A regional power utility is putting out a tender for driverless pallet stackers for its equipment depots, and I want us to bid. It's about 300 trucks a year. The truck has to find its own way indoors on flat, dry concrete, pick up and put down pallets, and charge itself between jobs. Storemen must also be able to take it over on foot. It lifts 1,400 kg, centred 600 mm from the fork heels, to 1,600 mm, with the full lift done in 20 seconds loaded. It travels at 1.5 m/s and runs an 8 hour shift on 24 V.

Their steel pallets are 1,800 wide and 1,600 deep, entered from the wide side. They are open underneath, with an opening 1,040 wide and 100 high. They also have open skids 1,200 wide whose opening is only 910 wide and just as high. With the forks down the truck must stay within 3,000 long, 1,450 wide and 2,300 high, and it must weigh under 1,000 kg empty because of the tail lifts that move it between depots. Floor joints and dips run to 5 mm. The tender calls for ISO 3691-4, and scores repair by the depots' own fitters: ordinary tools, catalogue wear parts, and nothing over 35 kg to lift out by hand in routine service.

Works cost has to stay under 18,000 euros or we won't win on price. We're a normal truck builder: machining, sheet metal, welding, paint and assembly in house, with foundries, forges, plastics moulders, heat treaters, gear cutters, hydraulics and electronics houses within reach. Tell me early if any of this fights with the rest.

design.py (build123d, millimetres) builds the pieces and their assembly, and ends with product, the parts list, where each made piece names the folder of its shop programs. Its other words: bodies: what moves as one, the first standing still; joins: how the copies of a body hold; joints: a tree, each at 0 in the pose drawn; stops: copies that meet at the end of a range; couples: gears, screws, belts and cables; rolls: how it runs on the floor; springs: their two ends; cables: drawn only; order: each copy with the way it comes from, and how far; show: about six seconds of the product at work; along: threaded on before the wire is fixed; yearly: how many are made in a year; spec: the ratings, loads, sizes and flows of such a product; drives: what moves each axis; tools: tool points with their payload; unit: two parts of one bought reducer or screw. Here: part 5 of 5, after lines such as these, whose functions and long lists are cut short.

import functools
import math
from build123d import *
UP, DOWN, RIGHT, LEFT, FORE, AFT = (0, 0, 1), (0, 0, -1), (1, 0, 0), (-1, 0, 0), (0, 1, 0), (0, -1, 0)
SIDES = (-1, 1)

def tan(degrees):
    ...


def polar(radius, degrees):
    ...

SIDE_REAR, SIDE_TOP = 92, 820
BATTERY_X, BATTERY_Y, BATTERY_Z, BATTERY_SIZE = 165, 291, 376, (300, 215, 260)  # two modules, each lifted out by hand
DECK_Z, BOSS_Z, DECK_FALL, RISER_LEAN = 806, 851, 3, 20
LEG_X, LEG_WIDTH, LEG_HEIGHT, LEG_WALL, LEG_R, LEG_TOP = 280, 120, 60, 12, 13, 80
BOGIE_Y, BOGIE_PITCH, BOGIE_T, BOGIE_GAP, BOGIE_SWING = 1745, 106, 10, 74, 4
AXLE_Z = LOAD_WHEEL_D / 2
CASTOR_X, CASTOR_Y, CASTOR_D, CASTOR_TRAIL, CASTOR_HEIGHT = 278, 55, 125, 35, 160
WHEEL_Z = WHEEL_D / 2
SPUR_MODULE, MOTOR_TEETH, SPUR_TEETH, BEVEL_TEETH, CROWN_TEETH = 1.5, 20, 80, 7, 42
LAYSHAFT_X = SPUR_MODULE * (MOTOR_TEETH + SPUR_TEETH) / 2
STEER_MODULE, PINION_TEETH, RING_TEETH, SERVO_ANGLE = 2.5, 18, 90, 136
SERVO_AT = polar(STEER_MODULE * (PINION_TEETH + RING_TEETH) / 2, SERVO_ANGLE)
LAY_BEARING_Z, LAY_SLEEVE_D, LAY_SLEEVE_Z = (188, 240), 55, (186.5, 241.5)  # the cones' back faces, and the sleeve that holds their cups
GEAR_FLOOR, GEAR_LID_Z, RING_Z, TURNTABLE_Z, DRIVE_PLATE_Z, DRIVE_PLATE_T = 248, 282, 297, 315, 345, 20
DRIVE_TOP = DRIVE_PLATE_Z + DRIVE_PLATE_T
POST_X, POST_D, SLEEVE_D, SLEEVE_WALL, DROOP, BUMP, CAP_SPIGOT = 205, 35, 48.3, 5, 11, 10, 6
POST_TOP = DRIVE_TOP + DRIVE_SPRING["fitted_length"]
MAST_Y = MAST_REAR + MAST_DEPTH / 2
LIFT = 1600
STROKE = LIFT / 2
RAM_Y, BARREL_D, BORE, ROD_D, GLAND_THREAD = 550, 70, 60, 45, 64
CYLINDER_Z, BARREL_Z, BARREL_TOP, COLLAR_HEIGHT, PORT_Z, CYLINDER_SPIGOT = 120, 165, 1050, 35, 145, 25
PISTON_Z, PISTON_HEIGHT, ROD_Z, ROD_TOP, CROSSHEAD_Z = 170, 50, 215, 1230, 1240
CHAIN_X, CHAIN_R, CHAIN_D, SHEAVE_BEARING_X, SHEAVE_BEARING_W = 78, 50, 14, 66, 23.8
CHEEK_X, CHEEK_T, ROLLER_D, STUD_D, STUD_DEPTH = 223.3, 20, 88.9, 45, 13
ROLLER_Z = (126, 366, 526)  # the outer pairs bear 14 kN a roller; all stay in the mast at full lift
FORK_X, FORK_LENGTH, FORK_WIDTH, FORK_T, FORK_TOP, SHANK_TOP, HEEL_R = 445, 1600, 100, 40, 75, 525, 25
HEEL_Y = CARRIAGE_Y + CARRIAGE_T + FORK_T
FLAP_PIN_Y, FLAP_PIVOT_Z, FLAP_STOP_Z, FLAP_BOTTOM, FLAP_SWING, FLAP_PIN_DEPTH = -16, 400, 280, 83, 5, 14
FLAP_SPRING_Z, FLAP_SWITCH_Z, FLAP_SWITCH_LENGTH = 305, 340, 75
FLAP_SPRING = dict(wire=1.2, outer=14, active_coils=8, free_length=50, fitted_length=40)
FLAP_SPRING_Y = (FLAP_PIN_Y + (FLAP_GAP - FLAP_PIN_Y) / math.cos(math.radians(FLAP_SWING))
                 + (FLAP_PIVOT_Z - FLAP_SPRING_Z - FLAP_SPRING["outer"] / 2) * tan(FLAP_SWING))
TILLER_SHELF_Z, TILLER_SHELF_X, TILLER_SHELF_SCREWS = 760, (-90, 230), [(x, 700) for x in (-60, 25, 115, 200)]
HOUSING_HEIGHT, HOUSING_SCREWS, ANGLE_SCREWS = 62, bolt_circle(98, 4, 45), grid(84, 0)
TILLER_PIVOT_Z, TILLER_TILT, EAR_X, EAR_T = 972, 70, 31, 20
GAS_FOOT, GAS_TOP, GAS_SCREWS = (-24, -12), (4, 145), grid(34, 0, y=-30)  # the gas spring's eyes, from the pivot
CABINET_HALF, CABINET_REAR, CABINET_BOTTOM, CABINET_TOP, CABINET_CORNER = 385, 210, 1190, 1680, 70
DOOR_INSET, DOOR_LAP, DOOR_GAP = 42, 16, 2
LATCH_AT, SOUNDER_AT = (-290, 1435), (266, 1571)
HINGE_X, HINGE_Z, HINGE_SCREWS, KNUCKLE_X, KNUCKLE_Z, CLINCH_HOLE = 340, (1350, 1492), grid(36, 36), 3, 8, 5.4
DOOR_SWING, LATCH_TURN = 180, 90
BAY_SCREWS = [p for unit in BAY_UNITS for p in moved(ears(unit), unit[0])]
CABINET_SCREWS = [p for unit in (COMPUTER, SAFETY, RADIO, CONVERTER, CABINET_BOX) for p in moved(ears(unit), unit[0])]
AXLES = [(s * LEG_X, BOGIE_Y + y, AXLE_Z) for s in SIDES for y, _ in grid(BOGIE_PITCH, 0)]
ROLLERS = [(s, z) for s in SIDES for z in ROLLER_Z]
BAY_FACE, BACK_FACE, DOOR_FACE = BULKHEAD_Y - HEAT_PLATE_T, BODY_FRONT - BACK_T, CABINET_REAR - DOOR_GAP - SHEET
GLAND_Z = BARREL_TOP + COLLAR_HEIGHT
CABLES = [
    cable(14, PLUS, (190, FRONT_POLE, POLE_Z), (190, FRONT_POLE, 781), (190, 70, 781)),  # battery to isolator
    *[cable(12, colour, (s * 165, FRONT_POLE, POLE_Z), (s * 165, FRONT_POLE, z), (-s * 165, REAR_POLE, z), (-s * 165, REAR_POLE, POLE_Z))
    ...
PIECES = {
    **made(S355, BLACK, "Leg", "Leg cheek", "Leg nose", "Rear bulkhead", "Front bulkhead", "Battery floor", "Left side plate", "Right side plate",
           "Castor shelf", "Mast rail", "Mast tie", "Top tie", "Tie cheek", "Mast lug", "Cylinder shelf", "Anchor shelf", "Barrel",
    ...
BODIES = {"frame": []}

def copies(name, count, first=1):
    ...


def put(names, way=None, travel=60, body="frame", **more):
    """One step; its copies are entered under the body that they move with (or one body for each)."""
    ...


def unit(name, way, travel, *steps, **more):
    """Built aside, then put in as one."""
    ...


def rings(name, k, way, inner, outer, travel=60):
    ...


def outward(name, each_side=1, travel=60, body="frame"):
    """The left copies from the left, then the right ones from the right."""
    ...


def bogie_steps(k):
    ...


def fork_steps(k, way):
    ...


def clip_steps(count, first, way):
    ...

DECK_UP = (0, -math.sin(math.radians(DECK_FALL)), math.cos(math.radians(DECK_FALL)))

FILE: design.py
CHASSIS_ORDER = [
    put("Rear bulkhead"), put(["Battery floor", "Battery bar"], FORE), put("Front bulkhead", FORE), put(copies("Leg", 2), DOWN),
    put(copies("Leg cheek", 4), FORE), put(copies("Leg nose", 2), FORE), put(copies("Mast rail", 2), FORE), put(copies("Hood bracket", 2), AFT),
    put(copies("Castor shelf", 2), AFT), put("Left side plate", LEFT), put("Right side plate", RIGHT), put("Skirt", AFT, 300),
    put(copies("Scanner roof", 2), AFT), put("Bumper tray", DOWN, 100), put("Bumper rim", DOWN, 100),
    *bogie_steps(1), *bogie_steps(2), *outward("Bogie pin", travel=140), put(copies("Bogie set screw", 4), UP),
    *[put([f"Castor plate-{k}", f"Castor fork-{k}", f"Castor wheel-{k}"], DOWN, 200, ("frame", f"castor {k}", f"castor wheel {k}")) for k in (1, 2)],
    put(copies("Castor screw", 8), DOWN, 200),
    *unit("controller plate", AFT, 400, put("Heat plate"),
          put(["Traction controller", "Steering driver", "Main fuse", "Traction fuse", "Steering fuse", "Dock fuse", "Safety module",
               "Main contactor", "Pump contactor", "Charge contactor"], AFT),
          put(copies("Bay screw", len(BAY_SCREWS)), AFT)),
    put(copies("Heat plate screw", 4), AFT),
    put(copies("Skirt grommet", 6), FORE, 20),
    *unit("charging block", AFT, 60, put("Charging block"),
          *[step for k in (1, 2) for step in unit(f"contact {k}", AFT, 60, put(f"Power contact-{k}"), put(f"Contact stud-{k}", FORE))],
          put(copies("Pilot contact", 2) + copies("Dock sleeve", 4), AFT), put(copies("Contact screw", 8), AFT)),
    put(copies("Dock screw", 4), AFT), put(copies("Ring lug", 2), FORE), put(copies("Lug screw", 2), FORE),
    *clip_steps(3, 2, FORE), *clip_steps(2, 5, AFT), *clip_steps(1, 7, UP),
]
GEARBOX_ORDER = unit(
    "gearbox", DOWN, 100,
    put("Gear case", body="gear case"), put("Wheel seal", LEFT, body="gear case"), put("Wheel shim-1", RIGHT, 80, "gear case"),
    rings("Wheel bearing", 1, RIGHT, "drive wheel", "gear case", 80),
    put("Wheel shaft", LEFT, 120, "drive wheel"), *[put(f"Crown key-{k}", body="drive wheel", path=[[0, y, 0], [80, 0, 0]]) for k, y in ((1, 10), (2, -10))],
    put("Bearing shim-1", UP, 80, "gear case"),
    *unit("layshaft", UP, 100, put("Bevel pinion", body="layshaft"), rings("Layshaft bearing", 1, UP, "layshaft", "gear case", 110),
          put("Pinion sleeve", UP, 110, "gear case"), rings("Layshaft bearing", 2, UP, "layshaft", "gear case")),
    put("Bearing shim-2", UP, body="gear case"),
    put("Crown wheel", RIGHT, 80, "drive wheel"), put("Wheel bearing inner-2", RIGHT, body="drive wheel"),
    put("Wheel circlip", RIGHT, body="drive wheel"),
    # The 32008 is separable: its cup is pressed into the cover on the bench, with the cover's back on the anvil.
    *unit("case cover", RIGHT, 60, put("Case cover", body="gear case"), put("Wheel shim-2", LEFT, body="gear case"),
          put("Wheel bearing outer-2", LEFT, body="gear case"), put("Cover O-ring", LEFT, body="gear case")),
    put(copies("Cover screw", 6), RIGHT, body="gear case"),
    put("Case dowel", UP, body="gear case"), put("Gear head", UP, body="gear case"), put(copies("Case screw", 4) + copies("Case dowel", 2, 2), UP, 80, "gear case"),
    put("Spur key", body="layshaft", path=[[*polar(5, 180 / SPUR_TEETH), 0], [0, 0, 60]]),
    put("Spur wheel", UP, body="layshaft"), put("Layshaft nut", UP, body="layshaft"))
DRIVE_ORDER = [
    *unit("drive unit", None, 0,
          put("Gear lid", body="gear case"), put(["Motor seal", "Breather plug"], UP, body="gear case"), put("Ring gear", UP, body="gear case"),
          rings("Turntable", 1, UP, "drive plate", "gear case"), put(copies("Outer race screw", 6), UP, 80, "gear case"),
          *unit("drive plate", UP, 60, put("Drive plate", body="drive plate"), put(copies("Guide sleeve", 2), DOWN, 140, "drive plate"),
                put(copies("Guide bush", 4)[::2], DOWN, body="drive plate"), put(copies("Guide bush", 4)[1::2], UP, body="drive plate")),
          put(copies("Inner race screw", 6), UP, 80, "drive plate"),
          # The brake's hub is pressed on at the bench, with the rotor's pinion shoulder on the anvil, so the motor's bearings carry none of the force.
          *unit("traction drive", UP, 180, put(["Traction motor", "Traction rotor"], body=("drive plate", "traction rotor")),
                put("Brake key", RIGHT, 20, "traction rotor"), put(["Traction brake", "Brake disc"], UP, 90, ("drive plate", "traction rotor")),
                put(copies("Brake screw", 3), UP, body="drive plate")),
          put(copies("Motor screw", 4), UP, 300, "drive plate"),
          put("Motor key", RIGHT, 20, "traction rotor"), put("Motor pinion", DOWN, body="traction rotor"),
          put("Motor circlip", DOWN, body="traction rotor"), *GEARBOX_ORDER, put(copies("Gear lid screw", 6), DOWN, body="gear case"),
          put(["Drive rim", "Drive tyre"], body="drive wheel", path=[[-70, 0, 0], [0, 0, -260]]), put(copies("Wheel screw", 5), LEFT, 80, "drive wheel"),
          put("Traction encoder", UP, body="drive plate"), put(copies("Encoder screw", 2), UP, body="drive plate"),
          *unit("steering drive", UP, 350, put(["Steering servo", "Steering output"], body=("drive plate", "steering pinion")),
                put("Steering key", (*polar(1, SERVO_ANGLE + 180 / PINION_TEETH), 0), body="steering pinion"), put("Steering pinion", DOWN, body="steering pinion"),
                put("Pinion set screw", (*polar(-1, SERVO_ANGLE + 180 / PINION_TEETH), 0), body="steering pinion")),
          put(copies("Servo screw", 4), UP, body="drive plate"), path=[[0, 0, 5], [0, -45, 0], [0, 0, 220], [0, -5, 0], [0, 0, 700]]),
    put(copies("Guide post", 2), UP, 320), put(copies("Post screw", 2), DOWN, 200), put(copies("Drive spring", 2), UP, 200),
    put(copies("Spring cap", 2), UP, 120), put(copies("Cap screw", 2), UP, 80),
    *unit("tiller column", UP, 250, put("Tiller housing"), rings("Tiller bearing", 1, DOWN, "tiller base", "frame"),
          rings("Tiller bearing", 2, UP, "tiller base", "frame"), put("Tiller spindle", UP, 130, "tiller base"), put("Tiller circlip", DOWN, body="tiller base"),
          *unit("tiller shelf", DOWN, 60, put("Tiller shelf"), put("Stop post", UP)), put(copies("Housing screw", 4) + ["Isolator"], UP),
          put(copies("Isolator screw", 2), UP), put("Tiller encoder", DOWN), put(copies("Angle screw", 2), DOWN), *clip_steps(2, 8, DOWN)),
    put(copies("Shelf screw", 4), AFT), put("Charger", UP, 500), put(copies("Charger screw", 4), LEFT),
    put("Power pack", path=[[3, 0, 0], [0, -130, 0], [0, 0, 100], [0, -300, 0]]), put(copies("Pack screw", 4), AFT, 400),
    put(copies("Bulkhead grommet", 6), FORE, 20),
]
MAST_ORDER = [
    *unit("mast", UP, 900, put("Upright-1"), put(copies("Mast tie", 2) + ["Top tie"], AFT), put("Upright-2", FORE), *outward("Tie cheek"),
          put(copies("Mast lug", 6), AFT), put(["Cylinder shelf", "Anchor shelf"] + copies("Lift stop", 2), FORE)),
    put(copies("Mast bolt", 8) + ["Height encoder"], FORE), put(copies("Wire screw", 2), UP),
    *unit("cable guide", FORE, 60, put("Cable guide"), put("Clip nut", AFT), *clip_steps(1, 1, FORE)),
    put(copies("Guide screw", 4), FORE), put(copies("Harness clip", 2), AFT), put(copies("Harness screw", 2), AFT),
    *unit("carriage", UP, 2160, put("Carriage plate", body="carriage"), put(copies("Carriage cheek", 2) + copies("Chain lug", 2), AFT, body="carriage"),
          put(copies("Top rib", 2) + copies("Foot rib", 2), AFT, 200, "carriage"), *outward("Roller stud", len(ROLLER_Z), body="carriage"),
          *[put([f"Roller cap-{k}", f"Roller ring-{k}"], (s, 0, 0), body=("carriage", f"roller {k}")) for k, (s, _) in enumerate(ROLLERS, 1)],
          *unit("wire anchor", AFT, 30, put("Eye screw", body="carriage"), put("Eye nut", FORE, body="carriage")),
          put(["Pallet camera", "Terminal box"], AFT, body="carriage"), put(copies("Box screw", 2), AFT, body="carriage"),
          put(copies("Camera screw", 2), UP, body="carriage")),
    *[put(f"Stop screw-{k}", body="carriage", path=[[-s * 55, 0, 0], [0, 0, 1900]]) for k, s in enumerate(SIDES, 1)],
    *unit("cylinder", UP, 2060, put("Barrel"), put("Cylinder base", DOWN), put("Cylinder collar", UP),
          *unit("ram", UP, 950, put("Piston", body="ram"), put("Piston seal", DOWN, body="ram"), put("Guide ring", UP, body="ram"),
                put("Piston stud", UP, body="ram"), put("Rod", UP, body="ram")),
          put("Gland", UP, 250), put("Rod wiper", UP, 160)),
    put("Cylinder screw", DOWN), put("Leak elbow", AFT),
    *unit("crosshead", UP, 960, put("Crosshead", body="ram"),
          *[step for k, way in ((1, LEFT), (2, RIGHT))
            for step in unit(f"sheave {k}", way, 60, put(f"Sheave-{k}", body=f"sheave {k}"), rings("Sheave bearing", k, way, "ram", f"sheave {k}"),
                             put(f"Bore circlip-{k}", way, body=f"sheave {k}"))],
          *outward("Sheave circlip", body="ram")),
    put("Rod screw", UP, 80, "ram"), put(copies("Keeper spacer", 2), UP, body="ram"), put("Chain keeper", UP, body="ram"),
    put(copies("Keeper screw", 2), UP, body="ram"),
    *[step for k, on in enumerate(("frame", "frame", "carriage", "carriage"), 1)
      for step in (*unit(f"anchor {k}", UP, 80, put(f"Chain anchor-{k}", body=on), put(f"Anchor nut-{k}", DOWN, 80, on)),
                   put(f"Anchor nut-{k + 4}", body=on, path=[[0, 0, -30], [0, (-60, 75)[on == "frame"], 0], [(-1) ** k * 80, 0, 0], [0, 0, 2060]]))],
    put("Burst valve", path=[[120, 0, 0], [0, 0, 2060]]),
    *fork_steps(1, LEFT), *fork_steps(2, RIGHT), put(copies("Fork screw", 2), AFT, body="carriage"),
    put(copies("Flap switch", 2) + copies("Flap spring", 2), FORE, body="carriage"), put(copies("Switch nut", 2), AFT, body="carriage"),
    put(copies("Pallet flap", 2), FORE, body=("flap 1", "flap 2")),
    put(copies("Flap pin", 8)[::2], LEFT, body="carriage"), put(copies("Flap pin", 8)[1::2], RIGHT, body="carriage"),
    *unit("backrest", FORE, 100, put("Backrest hoop", body="carriage"), put("Backrest rail", FORE, body="carriage"),
          put(copies("Backrest bar", 7), FORE, body="carriage")),
    *outward("Backrest screw", 2, body="carriage"), put(copies("Sensor guard", 2), AFT, 100, "carriage"),
    put(copies("Range sensor", 2), FORE, 100, "carriage"), put(copies("Guard screw", 4) + copies("Range screw", 4), AFT, body="carriage"),
]
CABINET_ORDER = [
    *unit("cabinet", AFT, 300, put("Cabinet back"), put("Cabinet shell", AFT), put("Cabinet floor", DOWN),
          *unit("door frame", AFT, 60, put("Cabinet frame"), put(copies("Clinch nut", 4, 5), FORE)),
          put(copies("Grommet", 3), FORE), put(["Vehicle computer", "Safety controller", "Network radio", "Converter", "Junction box"] + copies("Standoff", 4), AFT, 250),
          put(copies("Unit screw", len(CABINET_SCREWS)) + ["Signal board"], AFT, 250), put(copies("Board screw", 4), AFT, 250),
          put(["Stop switch-1", "Emergency stop button-1"], LEFT), put(["Stop switch-2", "Emergency stop button-2"], RIGHT),
          put(["Key switch", "Start button"], LEFT), put(["Panel nut-1", "Panel nut-3", "Panel nut-4"], path=[[80, 0, 0], [0, -200, 0]]),
          *unit("fan", None, 0, put("Fan"), put("Fan guard", RIGHT), put(copies("Fan screw", 4, 5), RIGHT), path=[[80, 0, 0], [0, 0, 20], [0, -200, 0]]),
          put("Panel nut-2", path=[[-80, 0, 0], [0, -200, 0]]), put(copies("Fan screw", 4), LEFT)),
    put(copies("Cabinet screw", 4), AFT, 250), put("Door gasket", AFT),
    *unit("door", None, 0, put("Cabinet door", body="door"), put(["Screen", "Screen glass"], AFT, body="door"),
          put(["Latch", "Latch handle"], AFT, body=("door", "latch")),
          put(copies("Screen screw", 4) + copies("Clinch nut", 4) + ["Panel nut-6", "Sounder"], FORE, body="door"), put("Latch cam", FORE, body="latch"),
          put("Cam screw", FORE, body="latch"), put(copies("Sounder screw", 2), AFT, body="door"),
          turn={"at": (DOOR_INSET - CABINET_HALF, CABINET_REAR, 0), "axis": DOWN, "angle": 0.25}, path=[[13, 0, 0], [0, -100, 0]]),
    *[put([f"Hinge-{k}", f"Hinge leaf-{k}"], AFT, body=("frame", "door")) for k in (1, 2)],
    put(copies("Leaf screw", 4), AFT, body="door"), put(copies("Hinge screw", 4), AFT),
    *unit("head", AFT, 100, put("Head floor"), put("Head wall", UP), put("Head back", FORE), put("Grommet-4", FORE),
          put(copies("Head post", 4) + ["Depth camera"], UP, 140), put(copies("Head floor screw", 6), DOWN),
          *outward("Aerial"), put("Aerial nut-1", RIGHT, 20), put("Aerial nut-2", LEFT, 20)),
    put(copies("Head screw", 2), AFT, 30),
    *unit("lidar", UP, 60, put("Head top"), put("Lidar", UP), put(copies("Lidar screw", 3), DOWN)), put(copies("Head top screw", 4), UP),
    put("Tower bracket", RIGHT), put(copies("Tower screw", 2), RIGHT), put(["Tower base", "Tower green lamp", "Tower upper lamps"], UP),
    put("Panel nut-5", DOWN), put("Height switch", LEFT), put(copies("Switch screw", 2), LEFT),
]
FINAL_ORDER = [
    *[put(f"Battery-{k}", path=[[0, 0, SIDE_TOP - BATTERY_Z + 4], [s * 500, 0, 0]]) for k, s in enumerate(SIDES, 1)], put(copies("Battery screw", 4), UP, 260),
    *[put([f"Safety scanner-{k}", f"Scanner window-{k}"], (s, -1, 0)) for k, s in enumerate(SIDES, 1)], put(copies("Scanner screw", 4), UP),
    put("Bumper", AFT, 800), *outward("Bumper screw", 2), put(copies("Bumper screw", 2, 5), AFT),
    put("Hood", path=[[0, 0, 40], [0, -400, -400 * tan(DECK_FALL)]]), put(copies("Hood washer", 2), DECK_UP), put(copies("Hood screw", 2), DECK_UP),
    *unit("lid", UP, 60, put("Battery lid"), put("Lid handle", UP), put(copies("Lid washer", 2, 3), DOWN), put(copies("Handle screw", 2), DOWN)),
    put(copies("Lid washer", 2), UP), put(copies("Lid screw", 2), UP),
]
TILLER_EARS = ["Tiller ear", "Switch ear"]
TILLER_ORDER = [
    put("Drag washer", UP, 80), put("Drag spring", UP, 80, "tiller base"), put("Tiller key", RIGHT, body="tiller base"),
    *unit("tiller base", UP, 80, put("Tiller hub", body="tiller base"), put("Stop bar", DOWN, body="tiller base"), put("Tiller disc", UP, body="tiller base"),
          put(TILLER_EARS, UP, body="tiller base"), put("Tiller stop pin", LEFT, 120, "tiller base")),
    put("Hub set screw", FORE, body="tiller base"), put("Slot cover", path=[[0, 0, 6], [0, 80, 0], [0, 0, 100]]),
    put(copies("Slot cover screw", 2), DECK_UP),
    *unit("gas spring", UP, 80, put("Gas spring bracket", body="tiller base"), put("Gas spring", UP, body="tiller base"), put("Foot pin", LEFT, body="tiller base")),
    put(copies("Bracket screw", 2), UP, body="tiller base"), put("Tiller arm", UP, 200, "tiller"), put(copies("Thrust washer", 2), UP, body="tiller base"),
    put("Tiller pin", LEFT, 120, "tiller base"), put(copies("Ear set screw", 2), UP, body="tiller base"), put("Eye pin", LEFT, 80, "tiller"),
    put("Tilt switch", RIGHT, body="tiller base"), put("Tilt nut", RIGHT, body="tiller base"),
    put(["Tiller head", "Belly switch", "Butterfly"], UP, 160, "tiller"), put(copies("Tiller screw", 4), AFT, body="tiller"),
]


# ======================================================================================== Joins and joints

def joined(how, name, *others):
    """Joins one copy to each of the others."""
    first, *rest = [n if n[-1].isdigit() else f"{n}-1" for n in (name, *others)]
    return [[first, other, how] for other in rest]


def paired(how, name, other, count, share=1):
    """Joins copies in order; that many of the first share one of the other."""
    return [[f"{name}-{k + 1}", f"{other}-{k // share + 1}", how] for k in range(count)]


SIDE_PLATES = ("Left side plate", "Right side plate")
JOINS = [  # welds are MAG fillets, but for the bevel weld of the cylinder's base, and TIG stitches on the cabinet and the head
    *joined("weld", "Rear bulkhead", "Battery floor", "Battery bar", *SIDE_PLATES, *copies("Leg", 2), *copies("Castor shelf", 2), *copies("Hood bracket", 2)),
    *joined("weld", "Front bulkhead", "Battery floor", "Battery bar", *SIDE_PLATES, *copies("Leg", 2), *copies("Mast rail", 2)),
    *joined("weld", "Skirt", *SIDE_PLATES, *copies("Castor shelf", 2), *copies("Scanner roof", 2)),
    *joined("weld", "Castor shelf-1", SIDE_PLATES[0]), *joined("weld", "Castor shelf-2", SIDE_PLATES[1]),
    *joined("weld", "Bumper tray", "Skirt", "Bumper rim", *SIDE_PLATES),
    *paired("weld", "Leg cheek", "Leg", 4, 2), *paired("weld", "Leg cheek", "Leg nose", 4, 2),
    *[join for k in (1, 2) for join in joined("weld", f"Upright-{k}", *copies("Mast tie", 2), "Top tie", f"Tie cheek-{k}", *copies("Mast lug", 2, 2 * k - 1))],
    *joined("weld", "Top tie", *copies("Tie cheek", 2), *copies("Mast lug", 2, 5), *copies("Lift stop", 2)),
    *joined("weld", "Mast tie-1", "Cylinder shelf"), *joined("weld", "Mast tie-2", "Anchor shelf"),
    *joined("weld", "Barrel", "Cylinder base", "Cylinder collar"),
    *joined("weld", "Carriage plate", *copies("Carriage cheek", 2), *copies("Chain lug", 2), *copies("Top rib", 2), *copies("Foot rib", 2)),
    *paired("weld", "Top rib", "Carriage cheek", 2), *paired("weld", "Foot rib", "Carriage cheek", 2),
    *paired("weld", "Upper hook", "Fork", 2), *paired("weld", "Lower hook", "Fork", 2),
    *paired("solder", "Contact stud", "Power contact", 2),  # silver braze
    *joined("weld", "Backrest hoop", "Backrest rail", *copies("Backrest bar", 7)), *joined("weld", "Backrest rail", *copies("Backrest bar", 7)),
    *joined("weld", "Tiller disc", "Tiller hub", *TILLER_EARS), *joined("weld", "Tiller hub", "Stop bar"),
    *joined("weld", "Tiller shelf", "Stop post"),  # along the post's two long sides
    *joined("weld", "Drive plate", *copies("Guide sleeve", 2)),
    *paired("weld", "Roller stud", "Carriage cheek", len(ROLLERS), len(ROLLER_Z)),
    *joined("weld", "Cabinet shell", "Cabinet back", "Cabinet floor", "Cabinet frame"), *joined("weld", "Cabinet floor", "Cabinet back", "Cabinet frame"),
    *joined("weld", "Head wall", "Head floor", "Head back"), *joined("weld", "Head floor", "Head back"),
    *joined("glue", "Door gasket", "Cabinet frame"),
    *paired("press", "Load bearing outer", "Load wheel", 8, 2),
    *joined("press", "Gear case", "Wheel seal", "Wheel bearing outer-1", "Case dowel"), *joined("press", "Pinion sleeve", *copies("Layshaft bearing outer", 2)),
    *joined("press", "Case cover", "Wheel bearing outer-2"), *joined("press", "Wheel shaft", *copies("Wheel bearing inner", 2)),
    *joined("press", "Bevel pinion", *copies("Layshaft bearing inner", 2)), *joined("press", "Gear lid", "Motor seal"),
    *joined("press", "Gear head", *copies("Case dowel", 2, 2)), *joined("press", "Charging block", *copies("Dock sleeve", 4)),
    *joined("press", "Cabinet door", *copies("Clinch nut", 4)), *joined("press", "Cabinet frame", *copies("Clinch nut", 4, 5)),
    *joined("press", "Traction rotor", "Brake disc"), *paired("press", "Guide bush", "Guide sleeve", 4, 2),

    *joined("press", "Tiller housing", *copies("Tiller bearing outer", 2)), *joined("press", "Tiller spindle", *copies("Tiller bearing inner", 2)),
    *joined("press", "Tiller stop pin", *TILLER_EARS), *joined("press", "Gland", "Rod wiper"),
    *joined("press", "Foot pin", "Gas spring bracket"), *joined("press", "Eye pin", "Tiller arm"),
    *paired("press", "Sheave bearing outer", "Sheave", 2),
    *paired("press", "Flap pin", "Fork", 8, 4), *joined("press", "Cable guide", "Clip nut"),
    *joined("snap", "Wheel circlip", "Wheel shaft"), *joined("snap", "Motor circlip", "Traction rotor"), *joined("snap", "Tiller circlip", "Tiller spindle"),
    *paired("snap", "Sheave circlip", "Crosshead", 2, 2), *paired("snap", "Bore circlip", "Sheave", 2),
    *joined("snap", "Guide ring", "Piston"), *joined("snap", "Piston seal", "Piston"),  # both are stretched over the piston into their grooves
]


def joint(kind, name, on, moves, point, axis, **more):
    return {"name": name, "type": kind, "on": on, "moves": moves, "at": point, "axis": axis, **more}


def spinner(name, on, point, axis=RIGHT):
    """A hinge that turns all round, named for its body."""
    return joint("hinge", name, on, name, point, axis)


NUMBERED_SIDES = list(enumerate(SIDES, 1))
JOINTS = [
    joint("slide", "suspension", "frame", "drive plate", (POST_X, 0, DRIVE_TOP), UP, range=[-DROOP, BUMP]),  # below 0, the wheel is in a dip
    joint("hinge", "steering", "drive plate", "gear case", (0, 0, TURNTABLE_Z + 14), UP, range=[-90, 90]),
    joint("hinge", "traction", "gear case", "drive wheel", (0, 0, WHEEL_Z), LEFT),
    spinner("layshaft", "gear case", (LAYSHAFT_X, 0, LAY_BEARING_Z[1] - 8), UP),
    spinner("traction rotor", "gear case", (0, 0, RING_Z), UP),  # its bearings are in the motor on the drive plate, on the same axis
    spinner("steering pinion", "drive plate", (*SERVO_AT, DRIVE_TOP), UP),
    joint("slide", "ram", "frame", "ram", (0, RAM_Y, GLAND_Z), UP, range=[0, STROKE]),
    joint("slide", "lift", "frame", "carriage", (0, MAST_Y, ROLLER_Z[1]), UP, range=[0, LIFT]),
    *[spinner(f"roller {k}", "carriage", (s * (CHEEK_X + 22), MAST_Y, z)) for k, (s, z) in enumerate(ROLLERS, 1)],
    *[spinner(f"sheave {k}", "ram", (s * CHAIN_X, RAM_Y, CROSSHEAD_Z)) for k, s in NUMBERED_SIDES],
    *[joint("hinge", f"flap {k}", "carriage", f"flap {k}", (s * FORK_X, HEEL_Y + FLAP_PIN_Y, FLAP_PIVOT_Z), LEFT, range=[0, FLAP_SWING]) for k, s in NUMBERED_SIDES],
    *[spinner(f"castor {k}", "frame", (s * CASTOR_X, CASTOR_Y, CASTOR_HEIGHT - 20), UP) for k, s in NUMBERED_SIDES],
    *[spinner(f"castor wheel {k}", f"castor {k}", (s * CASTOR_X, CASTOR_Y + CASTOR_TRAIL, CASTOR_D / 2)) for k, s in NUMBERED_SIDES],
    *[joint("hinge", f"bogie {k}", "frame", f"bogie {k}", (s * LEG_X, BOGIE_Y, AXLE_Z), RIGHT, range=[-BOGIE_SWING, BOGIE_SWING]) for k, s in NUMBERED_SIDES],
    *[spinner(f"load wheel {k + 1}", f"bogie {k // 2 + 1}", point) for k, point in enumerate(AXLES)],
    joint("hinge", "tiller swivel", "frame", "tiller base", (0, 0, TILLER_SHELF_Z + HOUSING_HEIGHT / 2), UP, range=[-90, 90],
          holds_by=["Drag spring-1", "Drag washer-1"]),
    joint("hinge", "tiller tilt", "tiller base", "tiller", (0, 0, TILLER_PIVOT_Z), RIGHT, range=[0, TILLER_TILT]),
    joint("hinge", "door", "frame", "door", (HINGE_X + KNUCKLE_X, DOOR_FACE - KNUCKLE_Z, HINGE_Z[0]), UP, range=[0, DOOR_SWING], holds_by="hand",
          after={"latch": LATCH_TURN, "tiller tilt": TILLER_TILT}),  # the tiller is held down while the door passes it
    joint("hinge", "latch", "door", "latch", (LATCH_AT[0], DOOR_FACE, LATCH_AT[1]), FORE, range=[0, LATCH_TURN], holds_by=["Latch-1", "Latch handle-1"]),
]

product = {
    "name": "Autonomous pallet stacker forklift",
    "yearly": 300,
    "pieces": PIECES,
    "bodies": BODIES,
    "joins": JOINS,
    "joints": JOINTS,
    "stops": [
        {"joint": "ram", "at": 0, "between": ["Piston-1", "Cylinder base-1"]},
        {"joint": "ram", "at": STROKE, "between": ["Piston-1", "Gland-1"]},
        {"joint": "lift", "at": LIFT, "between": ["Stop screw-1", "Lift stop-1"]},
        {"joint": "suspension", "at": -DROOP, "between": ["Guide sleeve-1", "Castor shelf-1"]},
        {"joint": "suspension", "at": BUMP, "between": ["Guide sleeve-1", "Spring cap-1"]},
        *[{"joint": "tiller tilt", "at": end, "between": ["Tiller arm-1", "Tiller stop pin-1"]} for end in (0, TILLER_TILT)],
        *[{"joint": "tiller swivel", "at": s * 90, "between": ["Stop bar-1", "Stop post-1"]} for s in SIDES],
        *[{"joint": f"flap {k}", "at": end, "between": [f"Pallet flap-{k}", f"Flap pin-{4 * k}"]} for k in (1, 2) for end in (0, FLAP_SWING)],
        *[{"joint": f"bogie {k}", "at": s * BOGIE_SWING, "between": [f"Bogie plate-{2 * k}", f"Leg-{k}"]} for k in (1, 2) for s in SIDES],
    ],
    "couples": [
        {"follows": "layshaft", "drive": "traction", "ratio": CROWN_TEETH / BEVEL_TEETH, "between": ["Bevel pinion-1", "Crown wheel-1"], "unit": True},
        {"follows": "traction rotor", "drive": "layshaft", "ratio": -SPUR_TEETH / MOTOR_TEETH, "between": ["Motor pinion-1", "Spur wheel-1"]},
        {"follows": "steering pinion", "drive": "steering", "ratio": -RING_TEETH / PINION_TEETH, "between": ["Steering pinion-1", "Ring gear-1"]},
        {"follows": "lift", "drive": "ram", "ratio": LIFT / STROKE, "cable": True},
    ],
    "springs": [
        *[{"copy": f"Drive spring-{k}", "from": ["drive plate", (s * POST_X, 0, DRIVE_TOP)], "to": ["frame", (s * POST_X, 0, POST_TOP)]}
          for k, s in NUMBERED_SIDES],
        *[{"copy": f"Flap spring-{k}", "from": [f"flap {k}", (s * FORK_X, HEEL_Y + FLAP_SPRING_Y, FLAP_SPRING_Z)],
           "to": ["carriage", (s * FORK_X, HEEL_Y + FLAP_SPRING_Y - FLAP_SPRING["fitted_length"], FLAP_SPRING_Z)]} for k, s in NUMBERED_SIDES],
        {"copy": "Gas spring-1", "from": ["tiller base", (0, GAS_FOOT[0], TILLER_PIVOT_Z + GAS_FOOT[1])],
         "to": ["tiller", (0, GAS_TOP[0], TILLER_PIVOT_Z + GAS_TOP[1])]},
    ],
    "drives": [
        # 4.8 N m x 24 x 0.92; 3,000 rpm gives 1.5 m/s
        {"joint": "traction", "by": ["Traction motor-1", "Traction rotor-1"], "rated": 105, "peak": 260, "speed": 750, "brake": True, "with": "steering"},
        # 45 N m after the 50:1 planetary head, x 5 x 0.9
        {"joint": "steering", "by": ["Steering servo-1", "Steering output-1"], "rated": 200, "peak": 320, "speed": 60},
        # 120 bar working and 150 bar relief on a 60 mm bore; 85 mm/s empty and 59 laden; the check and lowering valves hold the load
        {"joint": "ram", "by": ["Barrel-1", "Rod-1"], "rated": 33900, "peak": 42400, "speed": 85},
    ],
    "tools": [{"on": "Fork-1", "at": (-FORK_X, HEEL_Y + 600, FORK_TOP), "payload_kg": 700}, {"on": "Fork-2", "at": (FORK_X, HEEL_Y + 600, FORK_TOP), "payload_kg": 700}],
    "rolls": {"along": FORE, "driven_by": "traction",
              "wheels": [["traction", "Drive tyre-1"], *[[f"castor wheel {k}", f"Castor wheel-{k}"] for k in (1, 2)],
                         *[[f"load wheel {k}", f"Load wheel-{k}"] for k in (1, 2, 3, 4)]]},
    "cables": CABLES,
    "order": CHASSIS_ORDER + DRIVE_ORDER + MAST_ORDER + CABINET_ORDER + TILLER_ORDER + FINAL_ORDER,
    "show": [
        {"move": {"traction": 360}, "seconds": 1.2},
        {"move": {"flap 1": FLAP_SWING, "flap 2": FLAP_SWING, "ram": 60}, "seconds": 0.5},
        {"move": {"traction": 0}, "seconds": 1},
        {"move": {"steering": 90, "castor 1": 90, "castor 2": 90}, "seconds": 0.6},
        {"move": {"steering": 0, "castor 1": 0, "castor 2": 0}, "seconds": 0.6},
        {"move": {"ram": STROKE}, "seconds": 1.6},
        {"move": {"traction": 200}, "seconds": 0.7},
        {"move": {"ram": 0, "flap 1": 0, "flap 2": 0}, "seconds": 1.3},
    ],
    "spec": {"grams": 797000, "volts": 24, "run_hours": 8,
             "flows": [{"of": "oil", "bar": 150, "in": (BARREL_D / 2 + 15, RAM_Y, PORT_Z), "out": (0, RAM_Y, PISTON_Z + 1)}]},
}
